**Who and why**
- A young care-robotics company needs its first robots in care homes this year, and expects to change them after each batch.
- Carers need a second pair of hands and a way to move a tired resident a few metres.

**Product**
- An indoor care robot on wheels with two arms, a face with cameras, and a seat for one rider.

**Rider**
- 100 kg (1,000 N on the seat); 500 N on one rear seat corner while rising; 300 N at the backrest's top edge; 300 N on the footrest.
- Seat no more than 500 mm above the footrest; it rises at least 120 mm to help standing, and stows when empty.

**Hands and face**
- 3 kg in each hand, at 750 mm or more from the shoulder.
- Face level adjusts by at least 250 mm, for seated and standing people.

**Moving about**
- Travelling, with arms down: at most 750 mm wide, 850 mm long and 1,900 mm tall.
- Turns within a 1.0 m circle, and moves sideways along a bed.
- 1 m/s; 1:20 ramps with a rider; floors uneven by 5 mm.
- At most 180 kg.

**Power**
- 48 V battery, 1,400 W, three hours of mixed work.

**Safety and care**
- ISO 13482; emergency stops to ISO 13850.
- When power fails, nothing drops, the hands keep their hold, and staff can free a person.
- Wiped down daily.

**Volume and cost**
- 40 a year; no more than €60,000 each to build.

**Our shop and suppliers**
- Welding, moulding, machining, casting, printing, sheet work, forging, foam, extrusion, electronics, finishing and cut stock are all within reach, in-house or nearby.

The designer's answer:

**What the loads ask**

- A hand holds 3 kg, or 29.4 N, at the fingertips with the arm straight out.
- A rider puts 1,000 N on the seat, at worst on its front edge.
- I take the robot as 140 kg, centred between its wheels.

**1. Moving sideways in a small circle**

Two driven wheels with castors turn on the spot but cannot sidle along a bed. I use four 203 mm omni wheels, one at each corner, with their axles at 45°.

- Speed: 110 rpm gives 1.17 m/s at the tread, and 1.17 × √2 = 1.65 m/s straight ahead.
- Force: 19 Nm / 0.1015 m = 187 N a wheel, so 4 × 187 × 0.707 = 529 N. A 1:20 ramp with a rider asks 240 × 9.81 × 0.05 = 118 N.
- Wheel load: with the rider on the front edge of the seat, each rear wheel carries (687 + 1,000 × 650/568) / 2 = 916 N. The wheels are rated 100 kg (981 N).

Four wheels on a rigid frame would rock, so each drive rides on a slider with 10 mm of travel and two springs. A spring gives 18.7 N/mm and is preloaded by 10 mm, so each slider starts to give at 373 N.

**2. The rider sits behind, on a separate lift**

A seat in front would block the arms. A seat on the torso's carriage would share its drive: 1,000 N of rider and about 540 N of torso, arms and payload exceed that drive's 1,400 N. So the seat has its own post, two size 15 rails and a self-locking 2,000 N actuator with 150 mm of stroke.

- The folded 5 mm steel carriage has two arms, 42 mm deep at the root. With the rider on the pan's front edge, the one with a 4 mm screw hole there sees 1,000 × 266 / 2 / 1,370 = 97 MPa.
- The pan rests on two toes of the carriage. The 8 Nm fold motor therefore moves only the empty seat, and a bolt latches it down or folded.
- Ribs carry the rear corners, which the carriage's slots cut free.
- A 10 mm alloy footplate slides out 240 mm. 300 N on its outer edge makes 300 × 279 / 1,880 = 45 MPa at the outer guides.

**3. Face level and arm height from one lift**

Longer arms on a fixed torso would not move the face. The torso instead runs 300 mm on a steel mast, 140 × 40 × 5 mm, with two size 20 rails and a 20 × 5 ball screw. A braked 400 W servo drives it: 1,400 N needs 1,400 × 0.005 / (2π × 0.9) = 1.24 Nm.

At the bottom the torso shell stops 26 mm above the deck, where a hand could lie. A switching edge, 150 mm wide, in its lower front edge stops the drives; the sides and back have none.

**4. Seven axes an arm, from four sizes of joint**

Six axes place a hand but leave the elbow no choice of path past a bed rail or a person. I use seven. One joint size throughout would put a 118 mm case in an elbow 84 mm in diameter, so there are four, all built alike.

| Axis | Asked, Nm | Rated, Nm | Gear's lasting limit, Nm |
|---|---|---|---|
| Shoulder pitch | 72 | 87 | 151 |
| Yaw, swing | 56 | 64 | 75 |
| Arm roll | 24 | 64 | 75 |
| Elbow | 24 | 31 | 34 |
| Forearm roll, wrist | 6 | 10 | 27 |

The payload alone asks 29.4 × 0.957 = 28 Nm of the shoulder pitch. The rest is the links' weight, an estimate to be tested.

- Each joint has a flat strain wave gear, a crossed roller bearing, a frameless motor and a 0.8 Nm brake. Behind 160 to 1 the brake holds 128 Nm.
- Screw friction should carry the rated torque. In the largest joint six M4 on a 40 mm circle give 0.15 × 5,600 × 6 × 0.020 = 101 Nm. In yaw, swing and arm roll they sit on 26 mm and give 66 Nm against 64, too close for an assumed friction: a slip test must settle it, or the pins be sized for the whole torque. Three pins take what a peak adds.
- The pins slip into 3.05 mm holes, which leaves room for the scatter of their places.
- Drum and elbow turn in forks, with a plain bush and a ball bearing in their idle cheeks.

**5. Hands that keep their hold**

Each jaw has a self-locking 5 Nm worm servo. At the pad's far end it presses with 5 / 0.091 = 55 N. Two rubber pads at a friction of 0.6 hold 66 N, against 29.4 N. A button on the servo frees the jaw.

**6. Stopping, and freeing a person**

- Both stops open two channels of a safety relay. It drops two contactors in series, and the line that feeds every brake and every torque-off input.
- Two buttons at the back each open one arm's brakes while held, as long as the battery has charge. One 6 mm hexagon key winds the torso and the seat by hand.

**7. Leads inside the arms**

Outside leads would snag bedding. Every joint has a tube of 10 mm bore, which passes a 9 mm plug. The leads run from joint to joint, with plugs where a hand has room. Trunk and data cable hang in loops beside the mast.

**Making 40 a year within the cost**

An injection tool at €25,000 would add €625 to each first-year robot for one cover, and would freeze its shape. So no cover needs one.

- Arm links: milled 6061. Module cases, flanges and shafts: turned.
- Torso shells, deck and skirt: vacuum-formed ABS.
- Shoulder, neck and head covers, jaws and small posts: printed PA12.
- Chassis, seat and lift: laser-cut S235 and box section, welded. The seats of rails, blocks, screw and motor are milled afterwards, because welding distorts them.
- Column sleeves: sawn from a 6063 extrusion.
- Cushions: self-skinning foam, which has no sewn seams to trap dirt.
- Bought: gears, bearings, motors, brakes, wheels, rails, actuators, two 24 V 30 Ah packs, computer, screen and cameras.

**Assembly and service**

1. Build the lift on its mast; shim and bolt mast and seat post between the girders.
2. Fit skirt, wheels, batteries, power parts and footplate.
3. Fit computer, deck and front cover, then the seat.
4. Bench-test each joint module; build the arms from the shoulder outward.
5. Bolt on the arms, then torso shells, neck and head.
6. Test the stop circuit before the robot first moves.

With seat and torso raised and the front cover off, the deck slides up to reach packs and fuses.

**Check against the brief**

- Rider, 1,000 N: to be tested; by calculation 97 MPa in the carriage's arms and about 105 MPa in its toes.
- Rear corner, 500 N: 83 MPa in the wing rib alone; about 140 MPa at the worst place is an estimate, to be tested.
- Backrest, 300 N: met by calculation; 43 mm below the top edge, where they are weakest, the ribs alone see 300 × 43 / 2 / 41.5 = 155 MPa, and S235 yields at 235.
- Footrest, 300 N: met by calculation, 45 MPa against the 276 at which 6061-T6 yields.
- Seat: met, 439 mm above the footrest; it rises 150 mm and folds.
- Payload, 3 kg: to be tested; the estimated torques lie within the ratings.
- Reach: met, 842 mm from the shoulder's swing axis.
- Face level: met, 300 mm.
- Size: width met, 654 mm over the shoulders at their worst yaw, with the elbows kept pointing back; height met, 1,704 mm with the head tilted back; length met at 730 mm with the footplate in, missed at about 950 mm with it out for a rider.
- Turning circle: met, 0.81 m with the footplate in, and 0.98 m with it out if the robot turns about a point 100 mm nearer the rider. Sideways travel: met.
- Mass: estimated at 140 kg, to be weighed.
- Speed and ramp: speed and drive force met by calculation. The ramp is missed with a rider on the seat's front edge and 300 N of his weight on the footplate's: each rear wheel carries (687 + 700 × 650/568 + 300 × 867/568) / 2 = 973 N on the level, and with the rider facing downhill at least 17 N more, over its 981 N. The wheels in item 2 below must cure it.
- Uneven floor, 5 mm: missed with a rider on the seat's front edge, as about 230 N shifts to one rear wheel: 916 + 230 = 1,146 N. Otherwise to be tested with a rider.
- 48 V, 1,400 W: met, 48 V × 30 A = 1,440 W.
- Three hours: to be tested; 1,440 Wh allows 400 W for 3.6 hours.
- Power failure: missed with a dead battery, because the arms' brakes then stay shut. Otherwise brakes, worms and hand releases answer it, to be tested; the neck's drives have no brakes, so the head may nod.
- ISO 13482, ISO 13850 and daily wiping: to be tested. The yellow background that ISO 13850 asks behind the red stops isn't in the model yet. The cloth oversleeves come off for washing.
- Cost: not costed; a parts list with prices and shop hours must show it. Shared joint designs, covers without injection tools and bought drives serve it.

Weak spots, all still open:

- A rider in the middle of the seat uses about all of the rear springs' 10 mm; on its front edge, the rear sliders reach their stops. Stiffer rear springs or more travel must be worked out.
- The footplate is for feet only. A person standing on its outer edge would put about 1,100 N on each rear wheel, over its rating.
- Shoulder pitch, yaw and the roll axes have no hard stops; they rely on their encoders. Each needs a stop, or a safety-rated limit, before release.
- The seat guard's top edge passes the deck's rim as the seat moves.
- The seat cushion's mould must shut off cleanly round its slots, which needs a trial.

To do next; the model that follows has none of it yet, and all seven hold up its release:

1. Carry the torso's switching edge round its sides and back.
2. Fit rear wheels rated 150 kg (1,472 N); with the front wheels lifting, each carries 2,373 / 2 = 1,187 N, and on their 416 mm track a rider 50 mm off the middle adds 1,000 × 50 / 416 = 120 N to one.
3. Against tipping, put two castors, high enough to clear the foot of a ramp with a rider, under the footplate's outer edge: a person there makes 299 Nm against 390 Nm, before any ramp.
4. Raise the seat's lower stop 30 mm: the guard's top (435 mm) then stays above the rim (428 mm), and the seat, 469 mm above the footrest, still rises 120 mm.
5. Give the release buttons a small reserve battery; an arm's brakes take 42 W. Pulse their supply too: all seven brakes open at once, and the arm could sink on to the person.
6. Choose a head tilt drive with a brake.
7. Ask the buyer whether 950 mm will do with a rider; a footplate 100 mm shorter leaves feet about 140 mm.

design.py (build123d, millimetres) builds the pieces and their assembly, and ends with product, the parts list, where each made piece names the folder of its shop programs. Its other words: bodies: what moves as one, the first standing still; joins: how the copies of a body hold; joints: a tree, each at 0 in the pose drawn; stops: copies that meet at the end of a range; couples: gears, screws, belts and cables; followers: pushed along until they touch; rolls: how it runs on the floor; springs: their two ends; cables: drawn only; order: each copy with the way it comes from, and how far; show: about six seconds of the product at work; along: threaded on before the wire is fixed; slings: cloth or cord fast to two bodies; carries: the load of its use; yearly: how many are made in a year; spec: the ratings, loads, sizes and flows of such a product; drives: what moves each axis; tools: tool points with their payload. Part 1 of 6:

FILE: design.py
"""Dual-arm care robot: an omni-wheel base with a folding seat, a lifting torso, two arms of seven axes and a pan-tilt head."""

import math
from bisect import bisect
from collections import defaultdict
from contextlib import contextmanager
from dataclasses import dataclass
from functools import cache
from itertools import accumulate

from build123d import *


# ---------------------------------------------------------------- axes and pose
AXIS_Y, SHOULDER_Z, NECK_Z = -126, 1365, 1530  # the column's middle, the shoulder axis and the head's tilt axis
CHEST, ARM_X = 140, 235  # half the chest, and half the distance between the arms
DRUM_DROP, UPPER_ARM, ELBOW_OFFSET, FOREARM, JAW_DROP, JAW_X = 115, 340, 75, 325, 85, 18.5
LIFT_TRAVEL, SEAT_TRAVEL, BUMP = 300, 150, 10
AXES = {  # range from the hanging arm, degrees; the collar of the yaw axis ends the swing
    "shoulder pitch": (-170, 60), "shoulder yaw": (-150, 150), "shoulder swing": (-95, 15), "arm roll": (-150, 150),
    "elbow": (-135, 0), "forearm roll": (-150, 150), "wrist": (-90, 90)}
POSE = {"right": (-6, -40, -17, 33, -25, -2, 90), "left": (0, 45, -3, -40, -65, 6, 57)}
JAW_RANGE, JAW_POSE = (-20, 30), {"right": (24, 10), "left": (10, 12)}
HEAD_PAN, HEAD_TILT = -26, 3

# ---------------------------------------------------------------- fits and screws
SLIP, PLAY, SEAM, TIGHT = 0.04, 0.1, 0.2, 0.04  # a located or bonded seat, a plain seat, the gap at a cover, a bronze bush in its reamed hole
PITCH = {2: 0.4, 2.5: 0.45, 3: 0.5, 4: 0.7, 5: 0.8, 6: 1, 8: 1.25, 10: 1.5}
CLEARANCE = {2: 2.4, 2.5: 2.9, 3: 3.4, 4: 4.5, 5: 5.5, 6: 6.6, 8: 9}
CAP_HEAD = {2: 3.8, 2.5: 4.5, 3: 5.5, 4: 7, 5: 8.5, 6: 10, 8: 13}
KEY = {2: 1.5, 2.5: 2, 3: 2.5, 4: 3, 5: 4, 6: 5, 8: 6}
SUNK = 0.25  # a countersunk head lies this far under a curved face
TAPPING_PILOT = 2.3
GROMMET_LIP = 1.5
GROMMETS = {"Mast grommet": (14, 20, 5), "Carriage grommet": (14, 20, 4), "Head grommet": (11, 14, 2), "Cord grip": (2.7, 8, 3), "Seat grommet": (3.5, 8, 5)}  # bore, hole and wall
DRAFT = 1.2  # degrees, on the walls of the formed covers and the moulded cushions
SLOPE = math.tan(math.radians(DRAFT))


# ---------------------------------------------------------------- joint modules
WEB, PLATE_T, SPACER_T, BOARD_T, GEAR_THREAD = 5, 5, 3, 1.6, 6
BRAKE_D, BRAKE_T = 51, 13
TUBE_D, TUBE_BORE, SHAFT_D, SHAFT_BORE, COLLAR_D, SHOULDER_D = 12, 10, 17, 13, 19, 21
BEARING_D, BEARING_W, LIP_D, WASHER_T = 23, 4, 21.5, 0.5  # sealed ball bearing 6703, and the room for its wave washer
TUBE_BEARING, RING_HUB_D = (TUBE_D, 18, 4), 27  # sealed ball bearing 6701
TUBE_STOCK, TUBE_JOURNAL = 12.5, TUBE_D + 0.01  # the drawn tube, and that bearing's journal, fine-turned to k6
LEDGE, COIL_HEADS, COIL_GAP = 0.5, (3, 3.5), 0.5  # the step on which a stator's stack sits, its end windings at the front and the rear, and the air round them
SEAT_R, JOURNAL_D = (BEARING_D + 0.02) / 2, SHAFT_D + 0.01  # its seat, to G7, and its journal, ground to k5
OUTPUT_TRACKS, MOTOR_TRACKS, RING_T, RING_GAP = (7.64, 11.24), (15.28, 18.88), 1.4, 0.3  # radii of the master and nonius tracks for iC-MU150 sensors, 16 and 32 pole pairs
FLAT_X, LEAD_D, LEAD_HOLE = 7.7, 4, 5  # the flats that drive the wave generator and the brake; the motor's lead, three cores of 0.75 mm2
PILOT_D, PILOT_H, HUB_D, HUB_H, BOSS_T, DOWEL_D = 14, 1.5, 15, 3, 5, 3
PIN_HOLE = DOWEL_D + 0.05  # the holes that drive pins and dowels slip into, with room for the scatter of their places
BOARD_D, BOARD_BORE, BOARD_PCD, BOARD_ANGLES = 52, 12, 46, (90, 210, 330)
HEADER_X, HEADER, LEAD_ANGLE, BRAKE_LEAD_ANGLE, GAUGE_T = 4.5, (18, 10, 2.8), 170, 20, 0.4
REAR_LEAD_X, BOOT_H, CAP_D, CAP_H = 9.2, 1.5, 14, 7.4  # where a header's lead leaves to the rear, and the cap from which leads leave sideways
PLUG_D, PLUG_OUT, PLUG_M, PLUG_THREAD, NOSE_D, NOSE_L, NOSE_FLAT = 9, 11, 8, 5, 6.4, 8.5, 2.6  # a round plug with an M8 x 0.5 lock, which passes the cable tube
SOCKET_W, SOCKET_L, SOCKET_PITCH, SIDE_SOCKET_H = 11, 10, 14, 14
COLLAR_SCREW_Z, COLLAR_ANGLES = 69, (-22, -10, 10, 22, 158, 170, 190, 202)
RIM_ANGLES, PLATE_ANGLES, PIN_ANGLES, REAR_ANGLES, DRUM_ANGLES = range(15, 360, 60), (60, 120, 270), (60, 180, 300), range(30, 360, 60), (150, 180, 210, 240, 300, 330)


@dataclass(frozen=True)
class Module:
    """One size of joint. Its z runs from the output face to the rear."""
    size: int
    gear: int
    length: float
    head_l: float
    head_d: int
    body_d: int
    spigot_d: int
    rear_d: int
    flange_d: int
    flange_t: int
    out_pcd: int
    out_m: int
    race_d: int
    race_w: int
    hub_pcd: int
    hub_m: int
    hub_screw: int
    hub_pin: int
    gear_d: int
    gear_pcd: int
    gear_m: float
    gear_screw: int
    gear_count: int
    spline_w: int
    cup_d: int
    cup_l: float
    stator_d: int
    stator_l: int
    rotor_d: int
    rear_m: int
    rear_pins: tuple
    watts: int
    ratio: int
    rated: int
    peak: int
    speed: int
    dowel_inset: int = 6
    dowel_angles: tuple = (90, 270)

    front_z = property(lambda j: j.flange_t + 0.5)
    race_z = property(lambda j: j.flange_t + j.race_w)
    seat_z = property(lambda j: j.race_z + j.cup_l)
    wave_z = property(lambda j: j.seat_z - j.spline_w + 0.5)
    web_z = property(lambda j: j.seat_z + WEB)
    stack_z = property(lambda j: j.web_z + LEDGE)
    stack_end = property(lambda j: j.stack_z + j.stator_l)
    recess_z = property(lambda j: j.stack_z - COIL_HEADS[0] - COIL_GAP)
    plate_z = property(lambda j: j.stack_end + COIL_HEADS[1] + COIL_GAP)
    spigot_z = property(lambda j: j.plate_z - 1.5)
    brake_z = property(lambda j: j.plate_z + PLATE_T)
    bearing_z = property(lambda j: j.brake_z - WASHER_T - BEARING_W)
    ring_z = property(lambda j: j.brake_z + BRAKE_T)
    end_z = property(lambda j: j.ring_z - TUBE_BEARING[2] - 1.3)
    board_z = property(lambda j: j.ring_z + SPACER_T)
    rear_pcd = property(lambda j: (j.spigot_d + j.rear_d) / 2)
    dowel_r = property(lambda j: j.flange_d / 2 - j.dowel_inset)
    coil_r = property(lambda j: (j.rotor_d / 2 + 1, j.stator_d / 2 - 2))
    recess_r = property(lambda j: (j.rotor_d / 2 - 0.5, j.coil_r[1] + COIL_GAP))
    boss_r = property(lambda j: j.hub_pcd / 2 + j.hub_m)
    groove = property(lambda j: j.race_w - 4)


# Each frame holds the flat (CSD type) strain wave gear of the next size up, at its catalogue diameter and length. Gears 32, 25, 20 and 17 bear 151, 75, 34 and 27 Nm for good, and 261, 123, 64 and 37 Nm at a start or stop.
# The rated torque is no more than that, or than the motor's at 3000 rpm times the ratio and 0.7. The brake's 0.8 Nm holds 128 Nm behind 160 to 1, and 80 Nm behind 100 to 1.
# stator_l is the stack, and the rotor is as long; the rated torques ask 20 kPa of the air gap at most, and 13 in the smallest.
J25 = Module(size=25, gear=32, length=92, head_l=36.5, head_d=118, body_d=106, spigot_d=96, rear_d=82, flange_d=84, flange_t=8, out_pcd=66, out_m=5, race_d=76, race_w=12, hub_pcd=40, hub_m=4, hub_screw=20, hub_pin=20,
             gear_d=110, gear_pcd=100, gear_m=4, gear_screw=30, gear_count=8, spline_w=8, cup_d=82, cup_l=22, stator_d=80, stator_l=15, rotor_d=40, rear_m=4, rear_pins=(0, 120, 240), watts=300, ratio=160, rated=87, peak=204, speed=90)
J20 = Module(size=20, gear=25, length=80, head_l=12.5, head_d=92, body_d=88, spigot_d=79, rear_d=68, flange_d=79, flange_t=7, out_pcd=40, out_m=4, race_d=60, race_w=9, hub_pcd=26, hub_m=4, hub_screw=16, hub_pin=20,
             gear_d=85, gear_pcd=75, gear_m=3, gear_screw=25, gear_count=12, spline_w=7, cup_d=62, cup_l=17, stator_d=66, stator_l=12, rotor_d=40, rear_m=3, rear_pins=(165, 225), watts=200, ratio=160, rated=64, peak=120, speed=110)
J17 = Module(size=17, gear=20, length=70, head_l=0, head_d=76, body_d=76, spigot_d=72, rear_d=60, flange_d=66, flange_t=6, out_pcd=40, out_m=4, race_d=47, race_w=8, hub_pcd=26, hub_m=3, hub_screw=16, hub_pin=16,
             gear_d=70, gear_pcd=62, gear_m=3, gear_screw=20, gear_count=6, spline_w=6, cup_d=50, cup_l=14, stator_d=56, stator_l=7, rotor_d=35, rear_m=3, rear_pins=(60, 300), watts=100, ratio=160, rated=31, peak=64, speed=110,
             dowel_inset=4, dowel_angles=(0, 180))
J14 = Module(size=14, gear=17, length=68.5, head_l=0, head_d=68, body_d=68, spigot_d=66, rear_d=54, flange_d=60, flange_t=6, out_pcd=40, out_m=3, race_d=39, race_w=7, hub_pcd=22, hub_m=3, hub_screw=14, hub_pin=16,
             gear_d=60, gear_pcd=54, gear_m=3, gear_screw=20, gear_count=6, spline_w=5, cup_d=43, cup_l=12.5, stator_d=48, stator_l=8, rotor_d=29, rear_m=3, rear_pins=(240,), watts=80, ratio=100, rated=10, peak=36, speed=150)
MODULES = (J25, J20, J17, J14)

# ---------------------------------------------------------------- arm links
BRACKET_R, BRACKET_T, SHELF_Z, SHELF_FLOOR, SHELF_TOP, SHELF_HALF, SHELF_INSIDE = 44, 11, 17, 23.5, 36, 39, 25
CAP_COUPLER, FOREARM_COUPLER, FOREARM_ROOM = (56, 38), (-14, 97), 26  # x and z of each coupler, and half the forearm's hollow
YAW_X = ARM_X - CHEST
CAP_ROWS = [(3, 69, 69, 2), (14, 66, 66, 2), (28, 63, 62, 2.1), (55, 59, 56, 2.5), (95, 54, 48, 3), (130, 48, 42, 3.3), (146, 44, 39, 3.4), (160, 40, 35, 3.4)]
CAP_WALL, CAP_TIP, CAP_LIP, CAP_SCREW = 2.5, 155, -3, (53, 22)
DRUM_R, DRUM_HALF, CHEEK_END, CHEEK_PLATE, CHEEK_BORE, BUSH_L, BUSH_FLANGE = 49, 36, 77.5, 3.5, 93, 8, 0.6
COLLAR_R, COLLAR_LOW, COLLAR_TOP, DRUM_STUB, UPPER_R = 46, 52, 93, 85, 42.5
ROLL_DROP, FOOT_TOP, SLOT_W, DRUM_WEB = 79, 71, 6.4, 11
SLOT_END, KEYHOLE_D = 18, 10  # the slot's end under the collar, where a plug passes it
FOOT_POCKET, FOOT_POCKET_AT = (11, 4.4), (23, 35, -69.5)  # the four oval pockets over the drum's seam
CHEEK_RING, FOOT_SEAM, SCORE_W, SCORE_DEEP = (52, 59), -75, 1, 0.4  # the ring on the cheek's face, and the seams that are scored in the drum and the skirt
DRUM_REAR = CHEEK_END - CHEEK_PLATE - J20.length
UPPER_TOP = UPPER_ARM - ROLL_DROP - J20.spigot_z
UPPER_ROWS = [(-50, 40, 62, 6), (0, 40, 58, 6), (36, 38.5, 38, 4.5), (68, 36, 28.5, 3.3), (100, 36.5, 31, 2.8), (142, 39.5, 38, 2.25), (182, UPPER_R, UPPER_R, 2), (UPPER_TOP + 2, UPPER_R, UPPER_R, 2)]
UPPER_FLAT, UPPER_COVER, UPPER_SCREWS = -26, (46, 176), [(y, z) for y in (-17, 17) for z in (60, 129)]
ELBOW_R, ELBOW_HALF, FORK_R, FORK_IN, FORK_OUT, ELBOW_FACE = 42, 36, 43, 37, 46, -41.5
STUB_D, STUB_BEARING = 25, (25, 37, 7)  # ball bearing 6805, a light press on its stub at js6
STUB_END = FORK_IN + STUB_BEARING[2] - 0.5
CUFF_R, CUFF_TOP, CUFF_END, CUFF_FLOOR, CUFF_SEAT, CUFF_ROOM, FORK_TAIL = 42.5, -16, -66, -30, -35, 33.5, 75
FORK_SCREWS = [(34, -37), (46, -37)]
ELBOW_BOW = {"right": (16, -30), "left": (16, -34)}
FOREARM_TOP, FOREARM_END = FOREARM + CUFF_SEAT - J14.length, 240
FOREARM_ROWS = [(-45, 43, 56, 6, -6), (0, 43, 54, 6, -6), (35, 41, 40, 5, -6), (70, 38.5, 32, 4, -6), (110, 38.5, 32, 4, -6), (155, 38.5, 34, 3.8, -5.5), (205, 38.5, 38.5, 2, 0), (FOREARM_END + 2, 38.5, 38.5, 2, 0)]
WRIST_R, WRIST_FLAT, WRIST_SIDE, WRIST_FACE, WRIST_WEB = 39, -35, 31, 42, 4
FOREARM_COVER, FOREARM_SCREWS = (28, 158, 2), [(y, z) for y in (-23, 23) for z in (46, 149)]
HAND_T, HAND_R, PALM_Z, PALM_T, PALM_HALF = 11, 30, -42, 8, 22
SERVO, SERVO_NOSE, HORN_D, HORN_T, HORN_PCD, HORN_GRIP = (34, 34, 50), 15, 20, 3, 16, 2.5  # a worm servo
DECLUTCH_D, DECLUTCH_H, DECLUTCH_Z = 8, 2, 8  # its button, which lifts the worm out of mesh
JAW_R, JAW_CHEEK, JAW_FACE, JAW_T, JAW_W, JAW_ROOT, JAW_END, JAW_TIP, JAW_TAB = 18, 4, 15, 10, 56, -24, -78, -92, 34
INSERT = [(-6, -28), (6, -28), (6, -56), (13, -56), (13, -69), (-13, -69), (-13, -56), (-6, -56)]
JAW_PAD, JAW_PAD_T = (30, 53), 1.5
INSERT_T, CLOTH_T, FOREARM_R, BAND_T, BAND_Z, BAND_W = 2, 1.5, 38.5, 1.5, 207, 8
SLEEVE_ROWS = [  # height over the wrist, half width, half depth, fullness, shift, depth of the gathers, depth of the creases
    (254, 39, 39, 2, 0, 1, 0), (246, 46, 46, 2, 0, 2.5, 0), (235, 50, 50, 2, 0, 3, 0), (223, 50, 50, 2, 0, 2.5, 0), (211, 46, 46, 2, 0, 0, 0), (198, 51, 51, 2.1, -1, 1.5, 1.5), (183, 53, 51, 2.2, -2, 1, 1.5),
    (167, 53, 51, 2.3, -2, 0.5, 1.5), (151, 53, 50, 2.5, -2, 0, 1.5), (135, 53, 49, 2.6, -2, 0, 1.5), (119, 53, 48, 2.7, -2, 0, 1.5), (103, 52, 47, 2.8, -1, 0, 1.5), (87, 52, 47, 2.9, -1, 0, 1.5), (71, 53, 47, 3, 0, 0, 1.5),
    (54, 54, 47, 3.2, 2, 0, 1.5), (36, 56, 48, 3.4, 5, 0, 1), (10, 57, 50, 3.6, 8, 0, 0), (-17, 57, 47, 3.6, 8, 0, 0), (-35, 55, 38, 3.3, 8, 1, 0), (-48, 47, 25, 3, 8, 1.5, 0), (-55, 28, 12, 2.5, 8, 0.5, 0)]
CUFF_ROWS = [(-8, 52, 34, 4, 8, 0, 0), (-28, 55, 37, 4, 8, 1, 1), (-46, 56, 37, 3.6, 8, 2, 0), (-57, 55, 35, 3.6, 8, 2, 0), (-63, 52, 28, 4, 8, 1, 0)]

# ---------------------------------------------------------------- torso, neck and head
TORSO_HALF, TORSO_DEEP, TORSO_R, TORSO_LOW, TORSO_WALL = 97, 74, 16, -611, 3  # heights from the shoulder axis
BARREL_MID, BARREL_END = 85, 70
YOKE_ROWS = [(0, 85, 110, 2.9), (35, 84, 108, 2.9), (62, 82, 99, 2.7), (85, 79.5, 88, 2.4), (110, 75.5, 78, 2.1), (CHEST + 1, 69.5, 69.5, 2)]
YOKE_TOP, YOKE_WALL, YOKE_SCREW, YOKE_HOLE = 101, 2.5, (70, 15), (127, 6)
MOUNT_IN, MOUNT_OUT, MOUNT_HALF, MOUNT_LOW, MOUNT_TOP = 40, 89, 58, -75, 60
MOUNT_BOLTS, NECK_PLATE_BOLTS, NECK_PLATE = [(74, -26), (74, 26)], [(66, -12), (66, 12)], (152, 60, 4)
STRAP_T, STRAP_HALF, STRAP_TOP, STRAP_LOW, STRAP_BOLTS = 5, 40, -56, -585, [(-12, -65), (12, -65)]
SHELL_SCREWS, SHELL_SCREW_Y, PAD_Z, PAD = (-130, -352, -569), 34, -570, (40, 8, 24)
SAFETY_EDGE, EDGE_PROUD = (150, 5, 14), 3  # inside the shell's lower front edge, which comes down to 26 over the deck
HANDLE_Z, HANDLE_BAR, HANDLE_OUT, HANDLE_SCREW_Y, HANDLE_FOOT = (-341, -141), 14, (126, -99), -27, 8
SCREEN, SCREEN_Z, SCREEN_GAP, VESA = (166, 9, 250), -237, 8, 75  # VESA 75
JUNCTION, JUNCTION_Y, JUNCTION_FEET, ARM_SOCKET = (44, 36, 90), 10, (-14, 14), (13, -42)
STOP_AT, BUTTON_AT, PANEL_HOLE, PANEL_T = (-80, 64, 14), (-86, 24, 2), 22.3, 4  # y, z and upward tilt; 22 mm panel hole of IEC 60947-5-1
RELEASE_AT = (19, 86, 38, 5)  # x, y, z and upward tilt of the two brake release buttons at the back
USB_D, USB_WAY = 3, 11  # the leads of the cameras and the speaker, and the groove that takes them round the tilt actuator
PAN_D, NECK_BASE, NECK_FLOOR, ACTUATOR_PCD, NECK_R, NECK_HALF, TILT_D = 52, -63, 6, 28, 31, 39, 50
NECK_ROWS = [(NECK_BASE, 48, 48, 2), (-54, 42, 41, 2), (-42, 37.5, 32, 2.3), (-28, 37, 27.5, 3), (-8, 38, 28.5, 5)]
EAR_T, EAR_TOP, NECK_HOLES, CHEST_HOLE = 3, 48, (28, -39), (-39, -14)
HEAD_W, HEAD_H, HEAD_Z, FACE_Y, VISOR_Y, HEAD_BACK, HEAD_WALL = 228, 132, 91, -83, -67, 38, 2.5
EYE_X, EYE_Z, EYE_D, CAMERA_Y, CAMERA_T, BOSS_FLOOR = 32, 123, 34, -46, 2, 3
HEAD_BOSSES, CAMERA_FOOT = [(x, z) for x in (-66, 66) for z in (75, 110)], [(x, y) for x in (-22, 22) for y in (-14, 14)]

# ---------------------------------------------------------------- column and seat
BOX_W, BOX_D, BOX_WALL, BOX_BEND = 140, 40, 5, 3  # steel box section, and the radius inside its corners
MAST_Y, MAST_TOP, POST_Y, POST_TOP = -86, 915, -21, 800
GIRDER_T, GIRDER_Y, GIRDER_TOP, GIRDER_BOLTS, NUT_BAR = 5, (-118, 100), 250, (130, 150, 211, 236), (10, 20)
SHIM_T, SKIM = 1.5, 1  # the room beside each upright, which a shim takes up; what is milled off the seats of rails, blocks, screw and motor after welding
GIRDER_X = BOX_W / 2 + SHIM_T + GIRDER_T / 2
LIFT_RAIL_X, LIFT_BLOCKS, SEAT_RAIL_X, SEAT_BLOCKS, STOP_BAR = 34, (735, 857), 45, (345, 475), (104, 10, 14)
CARRIAGE_W, CARRIAGE_WALL, CARRIAGE_LOW, NUT_PLATE_T, TOP_PLATE_T = 120, 4, 690, 10, 8
MOTOR_SHELF, BEARING_SHELF, SHELF_T, MOTOR_PCD, SUPPORT_PCD, NUT_PCD = 238, 299, 8, 70, 50, 47  # 60 mm servo flange, FK15 support, 2005 nut
SCREW_D, SCREW_LEAD, SCREW_TOP = 20, 5, 720
MOTOR_L, MOTOR_SHAFT_D, MOTOR_SHAFT_OUT, HAND_KEY = 140, 14, 25, 6  # the lift's motor; one hexagon key winds the lift and the seat by hand
COLUMN_HALF, COLUMN_DEEP, COLUMN_CUT, COLUMN_WALL, COLUMN_Z, COLUMN_FIXES = 86, 63, 14, 2, (385, 915), (400, 900)
TRUNK_D, TRUNK_CLAMP_Y, TRUNK_CLAMP_D, TRUNK_Z = 8, -104, 10, 1180
SEAT_PIVOT, SEAT_WEB_T, SEAT_ARM_X, PAN_Z, PAN_T, SEAT_TOP, SEAT_Y, SEAT_HALF = (145, 482), 5, 98, 463, 3, 518, (52, 366), 205
SEAT_SLOT, SEAT_PARTING, BACK_Z, BACK_HALF, BACK_T, PIVOT_D = (87, 114, 170), 480, (600, 818), 118, 40, 10
SEAT_LUG_T, SEAT_GAP, RIB_DEEP, SEAT_RIB_X, BACK_RIB_X = 8, 1, 25, 93, 79
GUARD_Y, GUARD_T, GUARD_Z = 74, 2, (262, 405)
TOE_Y, TOE_LOW, LATCH_AT, LATCH_D, LATCH_STROKE, FOLD_DROP, FOLD_L = 186, 439, (117, 450), 8, 9, 38, 100
FOLD_HEX, TORQUE_ARM_T, TORQUE_ARM_SCREWS = 8, 6, (28, 60)  # the fold shaft's end, and the arm that holds it, with its screws' distances from the pivot
WING_RIB_X, WING_RIB_Y, CROSS_RIB_Y, HALVING = 124, (76, 310), 194, 5.2
RAM_Y, RAM_HIGH, LUG_T, LUG_GAP, LUG_REACH, CRANK_Z = 53, 390, 5, 20, 23, 42
CRANK_TUBE, CRANK_TUBE_Y, CRANK_LEG_Y = (8, 12), (85, 339), 93  # bore and outside of the key's guide, its ends and its leg

# ---------------------------------------------------------------- base
BASE_HALF, BASE_FRONT, BASE_REAR, BASE_R, SKIRT_Z, ARCH_Z, COVER_WALL = 250, -326, 345, 75, (112, 245), 226, 3
WHEEL_X, WHEEL_Y, WHEEL_R, ROLLERS, ROLLER_R, ARCH_BACK, SHAFT_NOTCH = 208, 284, 101.5, 10, 75, 36, (16, 50)
FLOOR_Z, FLOOR_T, FLANGE_TOP, FRONT_FLANGE, REAR_FLANGE, SIDE_FLANGE = 84, 8, 185, 104, 88, 168
FLOOR_TOP = FLOOR_Z + FLOOR_T
SLIDER_Z, SLIDER_HALF, GUIDE_X, GUIDE_D, SLIDER_TOP, SPRING_L, DRIVE_PCD, DRIVE_PILOT = (-67, -43), 72, 58, 16, 152, 55, 62, 50
SPRING_D, SPRING_WIRE, SPRING_COILS, SPRING_FREE = 25.5, 3.2, 5, 65  # eight of them are preloaded to the weight of the robot, and give on an uneven floor
DECK_ROWS = [  # height, half width, front, rear, front radius, rear radius
    (225, 251, -327, 346, 76, 76), (245, 250, -326, 345, 75, 75), (252, 247.5, -324.5, 342, 74, 74), (257, 239, -321, 328, 69, 72), (268, 204, -313, 235, 48, 66), (281, 168, -304, 128, 26, 60), (291, 157, -297, 103, 16, 57),
    (308, 154, -286, 97, 13, 56), (405, 149, -222, 90, 13, 55), (418, 147, -212.5, 88, 13, 54), (425, 143, -205.5, 84, 12, 50), (428, 135, -196, 76, 10, 44), (432, 121, -180, 62, 8, 36)]
DECK_TOP, DECK_SECTIONS = 428, 72
DECK_WELL, DECK_NOTCH, DECK_POSTS = (120, -193, GUARD_Y + GUARD_T + 4, 22), (138.5, -220), [(x, y) for x in (-203, 203) for y in (-155, 135)]
FOOT_POSTS = [(-72, 285), (72, 285)]
FOOTPLATE_T, FOOTPLATE_TOP, FOOTPLATE_HALF, TONGUE_HALF, FOOTPLATE_TRAVEL = 10, 79, 112, 70, 240  # it is pushed in under the base, and drawn out for a rider
FOOT_GUIDE_X, FOOT_GUIDE_Y, FOOT_GUIDE_D, FOOT_PLAY = 32, (160, 304), 13, 0.3  # the plate lies on its washers, and has its play above
PLUNGER_Y, PLUNGER_M, PLUNGER_L, BALL_D, DETENT = 309, 10, 19, 6, 1.5  # a spring plunger, whose ball drops so far into the plate at each end of its travel
AXLE_D, CARRIER_W = 10, 22  # of each roller
SKIRT_SCREW_Z, FRONT_FIXES, REAR_FIXES, SIDE_FIXES, LIP_HALF, LIP_LOW = 168, (-90, -30, 30, 90), (-74, 74), (-153, -30, 30, 153), 136, 228
FRONT_HALF, FRONT_TOP, FRONT_BACK, FRONT_T, FRONT_SCREWS = 137, 408, -223, 1.5, [(x, z) for x in (-95, 95) for z in (277, 349)]
COMPUTER, COMPUTER_Z, SHELF_SHEET, COMPUTER_FEET = (258, 86, 128), 248, 5, [(x, y) for x in (-70, 70) for y in (-298, -254)]
ANTENNA_X, ANTENNA_Y, ANTENNA_H = (-112, -38, 37, 111), -251, 222
BATTERY, BATTERY_X, BATTERY_Y, BATTERY_FEET = (128, 270, 125), 159, -10, [(x, y) for x in (-50, 50) for y in (-110, 110)]
CONVERTER_AT, RELAY_AT, CHOPPER_AT, CONTACTOR_X, CONTACTOR_Y, FUSE_AT, LINK_FUSE_AT = (0, -247), (0, -288), (-52, -162), 27, 128, (-77, 133), (0, -203)
UNIT_SIZES = {"battery": BATTERY, "converter": (96, 56, 42), "contactor": (50, 44, 52), "fuse": (26, 56, 30), "safety relay": (22.5, 100, 115), "chopper": (30, 72, 40)}
POWER_AT, POWER_BOARD, POWER_HOLES, STANDOFF_H = (0, 232), (110, 140), [(x, y) for x in (-49, 49) for y in (-64, 64)], 8
# No plug lies within 13 of the middle line, over which the seat's key runs.
POWER_PLUGS = {"battery": (14, -22), "contactor": (14, -44), "coil 1": (-13, -62), "coil 2": (-33, -62), "relay": (20, 61), "inlet": (-24, 60), "key": (46, 52), "pendant": (-45, 48), "bus": (46, 36), "converter": (-46, 28),
               "chopper": (-45, -18), "trunk": (46, -8.5), "front left": (46, -48), "front right": (-46, -48), "rear left": (46, 17), "rear right": (-46, 12), "lift": (46, -34), "seat": (-46, -34)}
INLET_Z, INLET_X, PENDANT_AT, PENDANT_ENTRY, MAGNET = 146, 35, (-182, 262), (-70, 132), (24, 3)


@dataclass(frozen=True)
class Rail:
    """A profile rail and its block, to the sizes of ISO 12090"""
    size: int
    high: float
    total: int
    block_w: int
    block_l: int
    across: int
    along: int
    m: int
    thread: int
    seat: float
    length: int


LIFT_RAIL = Rail(size=20, high=17.5, total=30, block_w=44, block_l=78, across=32, along=36, m=5, thread=6, seat=9, length=500)
SEAT_RAIL = Rail(size=15, high=15, total=28, block_w=34, block_l=60, across=26, along=26, m=4, thread=5, seat=9.7, length=340)
RAIL_PITCH = 60
LIFT_RAIL_Z, SEAT_RAIL_Z = LIFT_BLOCKS[1] + LIFT_RAIL.block_l / 2 - LIFT_RAIL.length, SEAT_BLOCKS[0] - SEAT_RAIL.block_l / 2
MAST_FACE, POST_FACE = MAST_Y - BOX_D / 2, POST_Y + BOX_D / 2
CARRIAGE_Y, SEAT_WEB_Y = MAST_FACE - LIFT_RAIL.total + 2 * SKIM - BOX_D / 2, POST_FACE + SEAT_RAIL.total - 2 * SKIM
CARRIAGE_TOP = SHOULDER_Z + MOUNT_LOW - TOP_PLATE_T

# ---------------------------------------------------------------- modelling aids
X, Y, Z = Vector(1, 0, 0), Vector(0, 1, 0), Vector(0, 0, 1)
LOW, HIGH = (Align.CENTER, Align.CENTER, Align.MIN), (Align.CENTER, Align.CENTER, Align.MAX)
CUT, KEEP = Mode.SUBTRACT, Mode.INTERSECT
FLIP, HALF_TURN = Rot(180, 0, 0), Rot(0, 0, 180)
hole_table = []  # kind, mouth, diameter and depth of each hole that is drawn, for the programs


def polar(r, angle):
    return r * math.cos(math.radians(angle)), r * math.sin(math.radians(angle))


def spot(origin, way, across=None):
    """A place whose z points along way: the seat of a screw's head, or of a joint."""
    return Location(Plane(origin, x_dir=across, z_dir=way))


def bolt_circle(pcd, z, angles=range(0, 360, 60), way=Z):
    return [spot((*polar(pcd / 2, a), z), way) for a in angles]


def radial(r, z, angles):
    return [spot((*polar(r, a), z), (*polar(1, a), 0)) for a in angles]


def moved(frame, spots):
    return [frame * s for s in spots]


def turn(profile, at=Location(), mode=Mode.ADD):
    """Revolves a half section of (radius, z) points."""
    with BuildSketch(Plane.XZ) as half:
        Polygon(*profile, align=None)
    revolve(at * half.sketch, Axis(at.position, Plane(at).z_dir), mode=mode)


def barrel(d, z0, z1, at=Location(), mode=Mode.ADD):
    with Locations(at * Pos(0, 0, min(z0, z1))):
        Cylinder(d / 2, abs(z1 - z0), align=LOW, mode=mode)


def block(xs, ys, zs, mode=Mode.ADD):
    with Locations((sum(xs) / 2, sum(ys) / 2, sum(zs) / 2)):
        Box(*(abs(b - a) for a, b in (xs, ys, zs)), mode=mode)


def outline(points):
    """A sketch through (u, v) corners; a third number rounds that corner."""
    with BuildSketch() as s:
        Polygon(*[p[:2] for p in points], align=None)
        for u, v, r in (p for p in points if len(p) == 3):
            fillet(s.vertices().sort_by_distance((u, v, 0))[0], r)
    return s.sketch


def panel(us, vs, r):
    return outline([(u, v, r) for u, v in ((us[0], vs[0]), (us[1], vs[0]), (us[1], vs[1]), (us[0], vs[1]))])


def mirrored(points):
    """A symmetric outline from its half at positive u."""
    return [*points, *((-p[0], *p[1:]) for p in reversed(points) if p[0])]


def prism(sketch, along, start, end, mode=Mode.ADD):
    """Extrudes a sketch along an axis; its u and v are y and z along X, x and z along Y, x and y along Z."""
    plane = Plane.YZ if along is X else Plane.XZ if along is Y else Plane.XY
    extrude(Pos(along * start) * (plane * sketch), abs(end - start), dir=along * math.copysign(1, end - start), mode=mode)


def drill(spots, d, depth, above=0.0, kind="plain"):
    mouths = [s * Pos(0, 0, above) for s in spots]
    hole_table.extend((kind, mouth, d, depth + above) for mouth in mouths)
    with Locations(*mouths):
        Cylinder(d / 2, depth + above, align=HIGH, mode=CUT)


def clear(spots, m, depth, recess=0.0, above=0.0):
    """Clearance holes under the heads at spots, counterbored over the recess."""
    drill(spots, CLEARANCE[m], depth, above)
    if recess:
        drill(spots, CAP_HEAD[m] + (0.3 if m < 4 else 0.5), 0, recess, "counterbore")


def sink(spots, m, depth, above=0.6):
    """Countersunk holes for ISO 10642 heads."""
    drill(spots, CLEARANCE[m], depth)
    hole_table.extend(("countersink", s, 2.24 * m, 0.62 * m) for s in spots)
    with Locations(*[s * Pos(0, 0, above) for s in spots]):
        Cone(m / 2, 1.12 * m + above, 0.62 * m + above, align=HIGH, mode=CUT)


def lead_in(spots, d, size=0.5):
    """A chamfer at the mouth of each hole."""
    hole_table.extend(("countersink", s, d + 2 * size, size) for s in spots)
    with Locations(*spots):
        Cone(d / 2 - size, d / 2 + size, 2 * size, align=HIGH, mode=CUT)


def tap(spots, m, depth, start=0.0, blind=True):
    """Tapped holes that begin start under the spots; a blind one is drilled three pitches deeper."""
    mouths = [s * Pos(0, 0, -start) for s in spots]
    drill(mouths, m, depth, 0.5, "thread")
    if blind:
        drill(mouths, round(m - PITCH[m], 2), depth + 3 * PITCH[m], kind="core")


def threads(spots, m, depth, start=0.0, male=False, pitch=None):
    """The list of a bought unit's threads."""
    return [{"male": male, "d": m, "pitch": pitch or PITCH[m], "from": list((s * Pos(0, 0, -start)).position), "to": list((s * Pos(0, 0, -start - depth)).position)} for s in spots]


def oval(x, u, v, n, shift=0.0):
    """The outline across X at x, u half wide and v half high. n: 2 an ellipse, 3 full, 6 nearly square."""
    edges, turns = [], [k * math.pi / 400 for k in range(401)]
    for way in (1, -1):
        fine = [Vector(x, shift + u * math.copysign(abs(math.cos(t)) ** (2 / n), math.cos(t)), way * v * abs(math.sin(t)) ** (2 / n) * (0 < k < 400)) for k, t in enumerate(turns)]
        run = [0, *accumulate((b - a).length for a, b in zip(fine, fine[1:]))]
        marks = [(bisect(run, s := run[-1] * k / 12) - 1, s) for k in range(1, 12)]
        points = [fine[0], *(fine[i] + (fine[i + 1] - fine[i]) * ((s - run[i]) / (run[i + 1] - run[i])) for i, s in marks), fine[-1]]
        edges.append(Edge.make_spline(points, [Z * (sign * way * run[-1] / 12) for sign in (1, -1)], parameters=list(range(13)), scale=False))
    return Wire(edges)


def even(rows, count):
    """Rows at even steps, on curves that pass through the given ones and never overshoot them."""
    steps = [math.hypot(b[0] - a[0], max(abs(v - u) for u, v in zip(a[1:4], b[1:4]))) for a, b in zip(rows, rows[1:])]
    rates = [[(v - u) / h for u, v in zip(a, b)] for a, b, h in zip(rows, rows[1:], steps)]
    slopes = [rates[0], *([2 * p * q / (p + q) if p * q > 0 else 0 for p, q in zip(a, b)] for a, b in zip(rates, rates[1:])), rates[-1]]
    out = []
    for i in range(count):
        s, k = i * sum(steps) / (count - 1), 0
        while k < len(steps) - 1 and s > steps[k]:
            s, k = s - steps[k], k + 1
        t, h = s / steps[k], steps[k]
        out.append([(1 + 2 * t) * (1 - t) ** 2 * a + t * (1 - t) ** 2 * h * p + t * t * (3 - 2 * t) * b + t * t * (t - 1) * h * q for a, b, p, q in zip(rows[k], rows[k + 1], slopes[k], slopes[k + 1])])
    return out


def flowing(rows, wall=0.0, at=Plane.XY):
    """A smooth solid along X through rows (x, half width, half height, fullness); with a wall, the room inside it, 1 longer at each end."""
    rows = even(rows, 20)
    if wall:
        near = [(rows[max(k - 1, 0)], rows[min(k + 1, len(rows) - 1)]) for k in range(len(rows))]
        rows = [[r[0], *(r[i] - wall * math.hypot(1, (b[i] - a[i]) / (b[0] - a[0])) for i in (1, 2)), *r[3:]] for r, (a, b) in zip(rows, near)]
        rows[0][0] -= 1
        rows[-1][0] += 1
    return Solid.make_loft([at * oval(*r) for r in rows])


UPRIGHT = Plane((0, 0, 0), x_dir=Z, z_dir=Y)  # rows along z, wide in x and high in y


# ---------------------------------------------------------------- standard parts
@cache
def make_screw(standard, m, length):
    with BuildPart() as screw:
        if standard == "TAPPING":
            turn([(0, -length), (0.1 * m, -length), (m / 2, 0.8 * m - length), (m / 2, 0), (0.95 * m, 0), (0.95 * m, 0.48 * m), (0.62 * m, 0.83 * m), (0, 0.83 * m)])
            for a in (0, 90):
                with Locations(Rot(0, 0, a) * Pos(0, 0, 0.83 * m)):
                    Box(m, m / 4, m / 2, align=HIGH, mode=CUT)
        else:
            r, c = CAP_HEAD[m] / 2, min(0.12 * m, 0.6)
            head = {"ISO4762": [(m / 2, 0), (r, 0), (r, 0.9 * m), (r - 0.08 * m, m)], "ISO10642": [(m / 2, -0.62 * m), (1.12 * m, 0)],
                    "ISO7380": [(m / 2, 0), (0.95 * m, 0), (0.95 * m, 0.08 * m), (0.75 * m, 0.36 * m), (0.42 * m, 0.55 * m)]}[standard]
            turn([(0, -length), (m / 2 - c, -length), (m / 2, c - length), *head, (0, head[-1][1])])
            with BuildSketch(Plane.XY.offset(head[-1][1])):
                RegularPolygon(KEY[m] / 2 * (1 if standard == "ISO4762" else 0.8), 6, major_radius=False)
            extrude(amount=-0.4 * m, mode=CUT)
    return screw.part


@cache
def make_ring(bore, outside, length):
    """Bushes, washers, spacers, pins, coil springs and bearing rings."""
    with BuildPart() as ring:
        barrel(outside, 0, length)
        if bore:
            barrel(bore, 0, length, mode=CUT)
    return ring.part


@cache
def make_grommet(bore, hole, wall):
    """For a hole in a wall whose outer face is z = 0."""
    r, lip, t = (hole + SEAM) / 2, hole / 2 + GROMMET_LIP, GROMMET_LIP
    with BuildPart() as grommet:
        turn([(bore / 2, -wall - t), (r - t / 2, -wall - t), (r + t / 2, -wall), (r, -wall), (r, 0), (lip, 0), (lip, t), (bore / 2, t)])
    return grommet.part


def make_nut(m, across, high):
    with BuildPart() as nut:
        with BuildSketch():
            RegularPolygon(across / 2, 6, major_radius=False)
            Circle(m / 2, mode=CUT)
        extrude(amount=high)
    return nut.part


# ---------------------------------------------------------------- pieces of a joint module
def gear_screws(j):
    return bolt_circle(j.gear_pcd, j.seat_z + GEAR_THREAD - j.gear_screw, range(0, 360, 360 // j.gear_count), -Z)


def hub_screws(j):
    return bolt_circle(j.hub_pcd, j.hub_m + 0.3, range(30, 360, 60), -Z)


def hub_pins(j):
    """Three pins take the torque from the gear's cup to the flange, beside the screws' friction."""
    return bolt_circle(j.hub_pcd, 0, PIN_ANGLES, -Z)


def plate_screws(j):
    return radial(j.spigot_d / 2 - SUNK, j.plate_z + PLATE_T / 2, PLATE_ANGLES)


def rim_screws(j, r):
    return radial(r, j.flange_t / 2, RIM_ANGLES)


def dowels(j):
    """Two in the output flange take the torque to the link, beside the screws' friction."""
    return bolt_circle(2 * j.dowel_r, 0, j.dowel_angles, -Z)


def rear_dowels(j, thick=0):
    """These take the reaction from the case to its link."""
    return rear_screws(j, thick, j.rear_pins)


def lead_hole(z):
    """Where the motor's lead passes on its way to the three pads above it."""
    return bolt_circle(BOARD_PCD, z, [LEAD_ANGLE])


def case_profile(j):
    head = [(j.head_d / 2, j.front_z + j.head_l), (j.body_d / 2, j.front_z + j.head_l)] if j.head_l else []
    return [(j.gear_d / 2 + 0.5, j.front_z), (j.head_d / 2 - 0.5, j.front_z), (j.head_d / 2, j.front_z + 0.5), *head, (j.body_d / 2, j.spigot_z - 0.5), (j.body_d / 2 - 0.5, j.spigot_z), (j.spigot_d / 2, j.spigot_z),
            (j.spigot_d / 2, j.length - 0.5), (j.spigot_d / 2 - 0.5, j.length), (j.rear_d / 2 + 0.4, j.length), (j.rear_d / 2, j.length - 0.4), (j.rear_d / 2, j.plate_z), (j.stator_d / 2, j.plate_z),
            (j.stator_d / 2, j.stack_z), (j.recess_r[1], j.stack_z), (j.recess_r[1], j.web_z), (SEAT_R + 0.4, j.web_z), (SEAT_R, j.web_z - 0.4), (SEAT_R, j.web_z - BEARING_W), (LIP_D / 2, j.web_z - BEARING_W), (LIP_D / 2, j.seat_z),
            (j.gear_d / 2, j.seat_z), (j.gear_d / 2, j.front_z + 0.5)]


@cache
def make_case(j):
    with BuildPart() as case:
        turn(case_profile(j))
        turn([(r, z) for r, z in zip((*j.recess_r, *j.recess_r[::-1]), (j.recess_z, j.recess_z, j.stack_z, j.stack_z))], mode=CUT)  # room for the front end windings
        tap(gear_screws(j), j.gear_m, GEAR_THREAD + 1.2, start=j.gear_screw - GEAR_THREAD)
        tap(rear_screws(j, 0, DRUM_ANGLES if j is J20 else REAR_ANGLES), j.rear_m, 7.5)
        drill(rear_dowels(j), DOWEL_D - 0.01, 6, kind="reamed")
        sink(plate_screws(j), 3, 8, above=0.9)  # the countersinks run out in the shoulder
        if j is J20:  # the collar of the shoulder and the upper arm are screwed to it from the side
            tap(radial(j.spigot_d / 2, COLLAR_SCREW_Z, COLLAR_ANGLES), 3, 6.5, blind=False)
    return case.part


def flange_profile(j):
    r, t, hub = j.flange_d / 2, j.flange_t, (HUB_D - SLIP) / 2
    return [(TUBE_BORE / 2 + 0.5, -PILOT_H), (PILOT_D / 2 - 0.3, -PILOT_H), (PILOT_D / 2, 0.3 - PILOT_H), (PILOT_D / 2, 0), (r - 0.4, 0), (r, 0.4), (r, t), (hub, t), (hub, t + HUB_H - 0.3), (hub - 0.3, t + HUB_H),
            (TUBE_D / 2 + 0.3, t + HUB_H), (TUBE_D / 2 + SLIP, t + HUB_H - 0.3), (TUBE_D / 2 + SLIP, 1), (TUBE_BORE / 2, 1), (TUBE_BORE / 2, 0.5 - PILOT_H)]


@cache
def make_flange(j):
    with BuildPart() as flange:
        turn(flange_profile(j))
        tap(bolt_circle(j.out_pcd, j.flange_t), j.out_m, j.flange_t, blind=False)
        clear(hub_screws(j), j.hub_m, j.flange_t, recess=j.hub_m + 1)
        drill(dowels(j) + hub_pins(j), DOWEL_D - 0.01, j.flange_t, kind="reamed")
        if j in (J20, J14):  # the drum and the forearm are screwed to its rim
            tap(rim_screws(j, j.flange_d / 2), 3, 7)
    return flange.part

def shaft_profile(j, stock=0.0):
    r, collar, stop, end = JOURNAL_D / 2 + stock, COLLAR_D / 2, j.stack_end, j.end_z
    return [(SHAFT_BORE / 2, j.wave_z), (r - 0.4, j.wave_z), (r, j.wave_z + 0.4), (r, j.web_z), (collar - 0.3, j.web_z), (collar, j.web_z + 0.3), (collar, stop), (SHOULDER_D / 2, stop), (SHOULDER_D / 2, j.plate_z),
            (collar, j.plate_z), (collar, j.bearing_z), (r, j.bearing_z), (r, end - 0.4), (r - 0.4, end), (SHAFT_BORE / 2, end)]


def shaft_flats(j):
    return (j.wave_z, j.seat_z + 0.5), (j.brake_z, j.end_z)


@cache
def make_rotor_shaft(j):
    with BuildPart() as shaft:
        turn(shaft_profile(j))
        for zs in shaft_flats(j):
            block((FLAT_X, 10), (-5, 5), zs, CUT)
    return shaft.part


def rear_plate_profile(j):
    """Its bore runs through, so that the rear bearing floats against the wave washer."""
    r = (j.rear_d - SLIP) / 2
    return [(SEAT_R + 0.3, 0), (r - 0.4, 0), (r, 0.4), (r, PLATE_T), (SEAT_R + 0.3, PLATE_T), (SEAT_R, PLATE_T - 0.3), (SEAT_R, 0.3)]


@cache
def make_rear_plate(j):
    with BuildPart() as plate:
        turn(rear_plate_profile(j))
        tap(bolt_circle(BOARD_PCD, PLATE_T, BOARD_ANGLES), 2.5, PLATE_T, blind=False)
        tap(radial(j.rear_d / 2, PLATE_T / 2, PLATE_ANGLES), 3, 6)
        drill(lead_hole(PLATE_T), LEAD_HOLE, PLATE_T)
    return plate.part


def tube_profile(j):
    """Its z runs from the faced end, which stands on the flange's floor. A spigot and a journal are turned on it, each with a lead-in."""
    bore, raw, spigot, journal = TUBE_BORE / 2, TUBE_STOCK / 2, TUBE_D / 2, TUBE_JOURNAL / 2
    front, rear, end = j.flange_t + HUB_H - 0.5, j.end_z - 2, j.ring_z + RING_GAP + RING_T - 0.5
    return [(bore + 0.2, 0), (spigot - 0.25, 0), (spigot, 0.5), (spigot, front), (raw, front + 0.5), (raw, rear - 0.5), (journal, rear), (journal, end - 0.5), (journal - 0.25, end), (bore + 0.2, end), (bore, end - 0.2), (bore, 0.2)]


@cache
def make_cable_tube(j):
    """Turns with the output, keeps the cable off the fast shaft and carries the output's encoder ring."""
    with BuildPart() as tube:
        turn(tube_profile(j))
        drill(radial(TUBE_STOCK / 2, j.race_z - 0.3, [0]), 2, 2.5)  # for the torque gauge's lead, which is potted in it against the grease
    return tube.part


def ring_hub_profile():
    """Its z runs from the brake's back."""
    shaft, seat, floor, foot, top = (SHAFT_D + SLIP) / 2, (TUBE_BEARING[1] + 0.02) / 2, -1 - TUBE_BEARING[2], 5 - BRAKE_T, -0.1
    return [(shaft + 0.3, foot), (11, foot), (11, -1.2), (RING_HUB_D / 2, -1.2), (RING_HUB_D / 2, top), (seat + 0.3, top), (seat, top - 0.3), (seat, floor), (shaft, floor), (shaft, foot + 0.3)]


@cache
def make_ring_hub():
    """On the rotor shaft's end: carries the motor's encoder ring, and the sealed bearing that centres the cable tube and keeps the gear's grease in."""
    with BuildPart() as hub:
        turn(ring_hub_profile())
    return hub.part


@cache
def make_driver_board():
    with BuildPart() as board:
        barrel(BOARD_D, 0, BOARD_T)
        barrel(BOARD_BORE, 0, BOARD_T, mode=CUT)
        drill(bolt_circle(BOARD_PCD, BOARD_T, BOARD_ANGLES), 2.7, BOARD_T)
    return board.part


REAR_SOCKETS = [Pos(HEADER_X, s * SOCKET_PITCH / 2, HEADER[2] + SOCKET_L) for s in (-1, 1)]
SIDE_SOCKET = spot((HEADER_X + SOCKET_W / 2, 0, SIDE_SOCKET_H), X, Z)
COUPLER_SOCKETS = [spot((0, 0, s * SOCKET_L), Z * s, X) for s in (-1, 1)]


def keyed_nose(more):
    with BuildSketch() as nose:
        Circle(NOSE_D / 2 + more)
        with Locations((NOSE_FLAT + more, 0)):
            Rectangle(NOSE_D, NOSE_D, align=(Align.MIN, Align.CENTER), mode=CUT)
    return nose.sketch


def sockets(mouths):
    """Each takes a plug's lock and its keyed nose."""
    for mouth in mouths:
        barrel(PLUG_M, -PLUG_THREAD - 1, 0, mouth, CUT)
        extrude(mouth * keyed_nose(PLAY), -NOSE_L - 0.5, mode=CUT)


@cache
def make_plug():
    """Its z runs from the socket's mouth to the lead."""
    r = PLUG_D / 2
    with BuildPart() as plug:
        turn([(0, -PLUG_THREAD), (PLUG_M / 2, -PLUG_THREAD), (PLUG_M / 2, 0), (r, 0), (r, PLUG_OUT - 4), (3, PLUG_OUT), (0, PLUG_OUT)])
        extrude(keyed_nose(0), -NOSE_L)
    return plug.part


@cache
def make_header(kind):
    """Stands over the board's bore. A lead that passes the cable tube is moulded in underneath; to the rear there are leads too, and sockets only where a hand has room."""
    w, d, h = HEADER
    with BuildPart() as header:
        block((HEADER_X - w / 2, HEADER_X + w / 2), (-d / 2, d / 2), (0, h))
        if kind == "straight":
            turn([(0, h), (3.5, h), (2.8, h + BOOT_H), (0, h + BOOT_H)], Pos(REAR_LEAD_X, 0, 0))
        elif kind == "angled":
            barrel(CAP_D, h, CAP_H)
        else:
            half, top = ((SOCKET_PITCH + SOCKET_W) / 2, h + SOCKET_L) if kind == "rear sockets" else (SOCKET_W / 2, SIDE_SOCKET_H + SOCKET_W / 2)
            block((HEADER_X - SOCKET_W / 2, HEADER_X + SOCKET_W / 2), (-half, half), (h, top))
            sockets(REAR_SOCKETS if kind == "rear sockets" else [SIDE_SOCKET])
    return header.part


@cache
def make_lead_coupler():
    """Joins the leads of two modules, under the shoulder's cap and behind the forearm's cover."""
    with BuildPart() as coupler:
        Box(SOCKET_W, SOCKET_W, 2 * SOCKET_L)
        sockets(COUPLER_SOCKETS)
    return coupler.part


@cache
def make_outer_race(j):
    r, inner, g = (j.gear_d - SLIP) / 2, j.race_d / 2 + 0.05, j.groove
    with BuildPart() as race:
        turn([(inner + 3.45, j.front_z), (r, j.front_z), (r, j.seat_z - j.spline_w), (j.cup_d / 2 + 1, j.seat_z - j.spline_w), (j.cup_d / 2 + 1, j.race_z), (inner, j.race_z),
              (inner, j.race_z - 0.5), (inner - g / 2, j.race_z - 0.5 - g / 2), (inner, j.race_z - 0.5 - g), (inner, j.front_z + 2.5), (inner + 3.45, j.front_z + 2.5)])
        clear(gear_screws(j), j.gear_m, j.seat_z, recess=10)
    return race.part


@cache
def make_inner_race(j):
    r, g = j.race_d / 2, j.groove
    with BuildPart() as race:
        turn([(HUB_D / 2, j.flange_t), (r, j.flange_t), (r, j.race_z - 0.5 - g), (r - g / 2, j.race_z - 0.5 - g / 2), (r, j.race_z - 0.5), (r, j.race_z), (HUB_D / 2, j.race_z)])
        clear(hub_screws(j), j.hub_m, j.race_z)
        drill(hub_pins(j), PIN_HOLE, j.race_z)
    return race.part


@cache
def make_circular_spline(j):
    with BuildPart() as spline:
        barrel(j.gear_d - SLIP, j.seat_z - j.spline_w, j.seat_z)
        barrel(j.cup_d + 0.2, 0, j.seat_z, mode=CUT)
        clear(gear_screws(j), j.gear_m, j.seat_z)
    return spline.part


@cache
def make_flexspline(j):
    r, boss, z = j.cup_d / 2, j.boss_r, j.race_z
    with BuildPart() as cup:
        turn([(HUB_D / 2, z), (boss - 0.5, z), (boss - 0.5, z + 1), (r, z + 1), (r, j.seat_z - 0.5), (r - 0.6, j.seat_z - 0.5), (r - 0.6, z + 1.6), (boss, z + 1.6), (boss, z + BOSS_T), (HUB_D / 2, z + BOSS_T)])
        drill(hub_screws(j), j.hub_m, z + BOSS_T)
        drill(hub_pins(j), PIN_HOLE, z + BOSS_T)
        block((0, boss), (-0.7, 0.7), (z, z + 1), CUT)  # for the torque gauge's lead
    return cup.part


@cache
def make_wave_generator(j):
    r, bore = j.cup_d / 2 - 0.7, (SHAFT_D + SLIP) / 2
    with BuildPart() as wave:
        turn([(bore, j.wave_z), (r, j.wave_z), (r, j.seat_z - 0.5), (COLLAR_D / 2, j.seat_z - 0.5), (COLLAR_D / 2, j.web_z - BEARING_W), (bore, j.web_z - BEARING_W)])
        block((FLAT_X + SLIP / 2, bore), (-4, 4), (j.wave_z, j.seat_z))
    return wave.part


@cache
def make_stator(j):
    """The stack, and the end windings on both its faces."""
    inner, outer = j.coil_r
    with BuildPart() as stator:
        with BuildSketch():
            Circle((j.stator_d - SLIP) / 2)
            Circle(j.rotor_d / 2 + 0.5, mode=CUT)
            with PolarLocations(j.rotor_d / 2, 12):  # the gaps between its twelve coils
                Rectangle(j.stator_d - j.rotor_d - 6, 1.5, mode=CUT)
        extrude(amount=j.stator_l)
        for face, top in ((0, -COIL_HEADS[0]), (j.stator_l, j.stator_l + COIL_HEADS[1])):
            edge = top + math.copysign(1, face - top)
            turn([(inner, face), (outer, face), (outer, edge), (outer - 1, top), (inner + 1, top), (inner, edge)])
    return stator.part


def make_rotor(j):
    return make_ring(COLLAR_D + SLIP, j.rotor_d, j.stator_l)


@cache
def make_lip_seal(j):
    """Drawn free: the race presses its lip out by 0.4, and the seat its rim in by 0.1."""
    r = j.race_d / 2
    with BuildPart() as seal:
        turn([(r + 0.6, 0), (r + 3.6, 0), (r + 3.6, 2.2), (r + 3.3, 2.5), (r + 0.6, 2.5), (r - 0.4, 1.5)])
    return seal.part


def make_torque_gauge(j):
    return make_ring(2 * j.boss_r + 0.6, j.cup_d - 1, GAUGE_T)


@cache
def make_brake_body():
    """Counter plate, room for the disc, and the armature and magnet behind it."""
    r = BRAKE_D / 2
    with BuildPart() as brake:
        turn([(10.1, 0), (r, 0), (r, BRAKE_T), (15, BRAKE_T), (15, BRAKE_T - 1.6), (11.5, BRAKE_T - 1.6), (11.5, 3), (19.5, 3), (19.5, 1.2), (10.1, 1.2)])
        clear(bolt_circle(BOARD_PCD, BRAKE_T, BOARD_ANGLES), 2.5, BRAKE_T)
        drill(lead_hole(BRAKE_T), LEAD_HOLE + 0.5, BRAKE_T)
    return brake.part


@cache
def make_brake_disc():
    bore = (SHAFT_D + SLIP) / 2
    with BuildPart() as disc:
        turn([(bore, -WASHER_T), (COLLAR_D / 2, -WASHER_T), (COLLAR_D / 2, 1.4), (19, 1.4), (19, 2.8), (11, 2.8), (11, 5), (bore, 5)])
        block((FLAT_X + SLIP / 2, bore), (-4, 4), (0.5, 5))
    return disc.part


@cache
def make_motor_ring():
    bore, r = (RING_HUB_D + SLIP) / 2, MOTOR_TRACKS[1] + 1.4
    with BuildPart() as ring:
        turn([(bore, -1.2), (bore + 1, -1.2), (bore + 1, RING_GAP), (r, RING_GAP), (r, RING_GAP + RING_T), (bore, RING_GAP + RING_T)])
    return ring.part


@cache
def make_output_ring():
    """Its hub stands on the inner ring of the tube's bearing, which sets it square and level with the motor's ring."""
    bore, hub, r, top = (TUBE_D + SLIP) / 2, 7.2, (RING_HUB_D - 1) / 2, RING_GAP + RING_T
    with BuildPart() as ring:
        turn([(bore, -1), (hub, -1), (hub, RING_GAP), (r, RING_GAP), (r, top), (bore, top)])
    return ring.part


def make_wave_washer():
    """Drawn 0.2 into the brake, against which it presses."""
    return make_ring(20.4, BEARING_D - 0.3, WASHER_T + 0.2)


def dowel_holes(spots, depth):
    drill(spots, PIN_HOLE, depth, kind="reamed")


def output_holes(j, seat, thick, head="sunk", through=False):
    """The pilot's bore, the dowels' holes and the six screw holes of a link on a module's output."""
    barrel(PILOT_D + SLIP, -thick if through else -PILOT_H - 0.3, 0, seat, CUT)
    dowel_holes([seat * s * FLIP for s in dowels(j)], min(thick, 5))
    if head == "sunk":
        sink(moved(seat, output_screws(j, thick)), j.out_m, thick)
    elif head:
        clear(moved(seat, output_screws(j, thick)), j.out_m, thick)


def output_screws(j, thick):
    return bolt_circle(j.out_pcd, -thick, way=-Z)


def rear_screws(j, thick, angles=REAR_ANGLES):
    return bolt_circle(j.rear_pcd, j.length + thick, angles)


def case_seat(j, seat):
    """The stepped bore that takes a module's body and spigot."""
    barrel(j.body_d + PLAY, 0, j.spigot_z + 0.3, seat, CUT)
    barrel(j.spigot_d + PLAY, 0, j.length, seat, CUT)


# ---------------------------------------------------------------- arm links
# Where each module's output face lies, in the coordinates of the link before and after it.
PITCH_SEAT = spot((0, 0, 0), -X, Y)
YAW_SEAT = spot((0, 0, SHELF_Z), -Z, X)
YAW_IN_FORK = Pos(0, 0, DRUM_DROP) * YAW_SEAT
SWING_SEAT = spot((CHEEK_END - CHEEK_PLATE, 0, 0), -X, -Y)
ROLL_SEAT = spot((0, 0, -ROLL_DROP), -Z, X)
ROLL_IN_ARM = Pos(0, 0, UPPER_ARM) * ROLL_SEAT
ELBOW_SEAT = spot((ELBOW_FACE, 0, 0), X, Z)
TWIST_SEAT = spot((0, ELBOW_OFFSET, CUFF_SEAT - J14.length), Z, X) * Rot(0, 0, -60)  # its socket faces the cable's way in
TWIST_IN_FOREARM = spot((0, 0, FOREARM_TOP), Z, X)
WRIST_SEAT = spot((WRIST_FACE, 0, 0), -X, -Y)
ELBOW_REAR = ELBOW_FACE + J17.length
ELBOW_ROOM = ELBOW_REAR + 5
DRUM_SCREWS = moved(SWING_SEAT, rear_screws(J20, DRUM_WEB, DRUM_ANGLES))
ELBOW_SCREWS = moved(ELBOW_SEAT, rear_screws(J17, ELBOW_HALF - ELBOW_REAR - 3.3, (30, 90, 270, 330)))
CUFF_SCREWS = moved(TWIST_SEAT, rear_screws(J14, CUFF_FLOOR - CUFF_SEAT, (90, 150, 210, 270, 330)))
WRIST_SCREWS = moved(WRIST_SEAT, rear_screws(J14, WRIST_WEB, (30, 150, 210, 270, 330)))
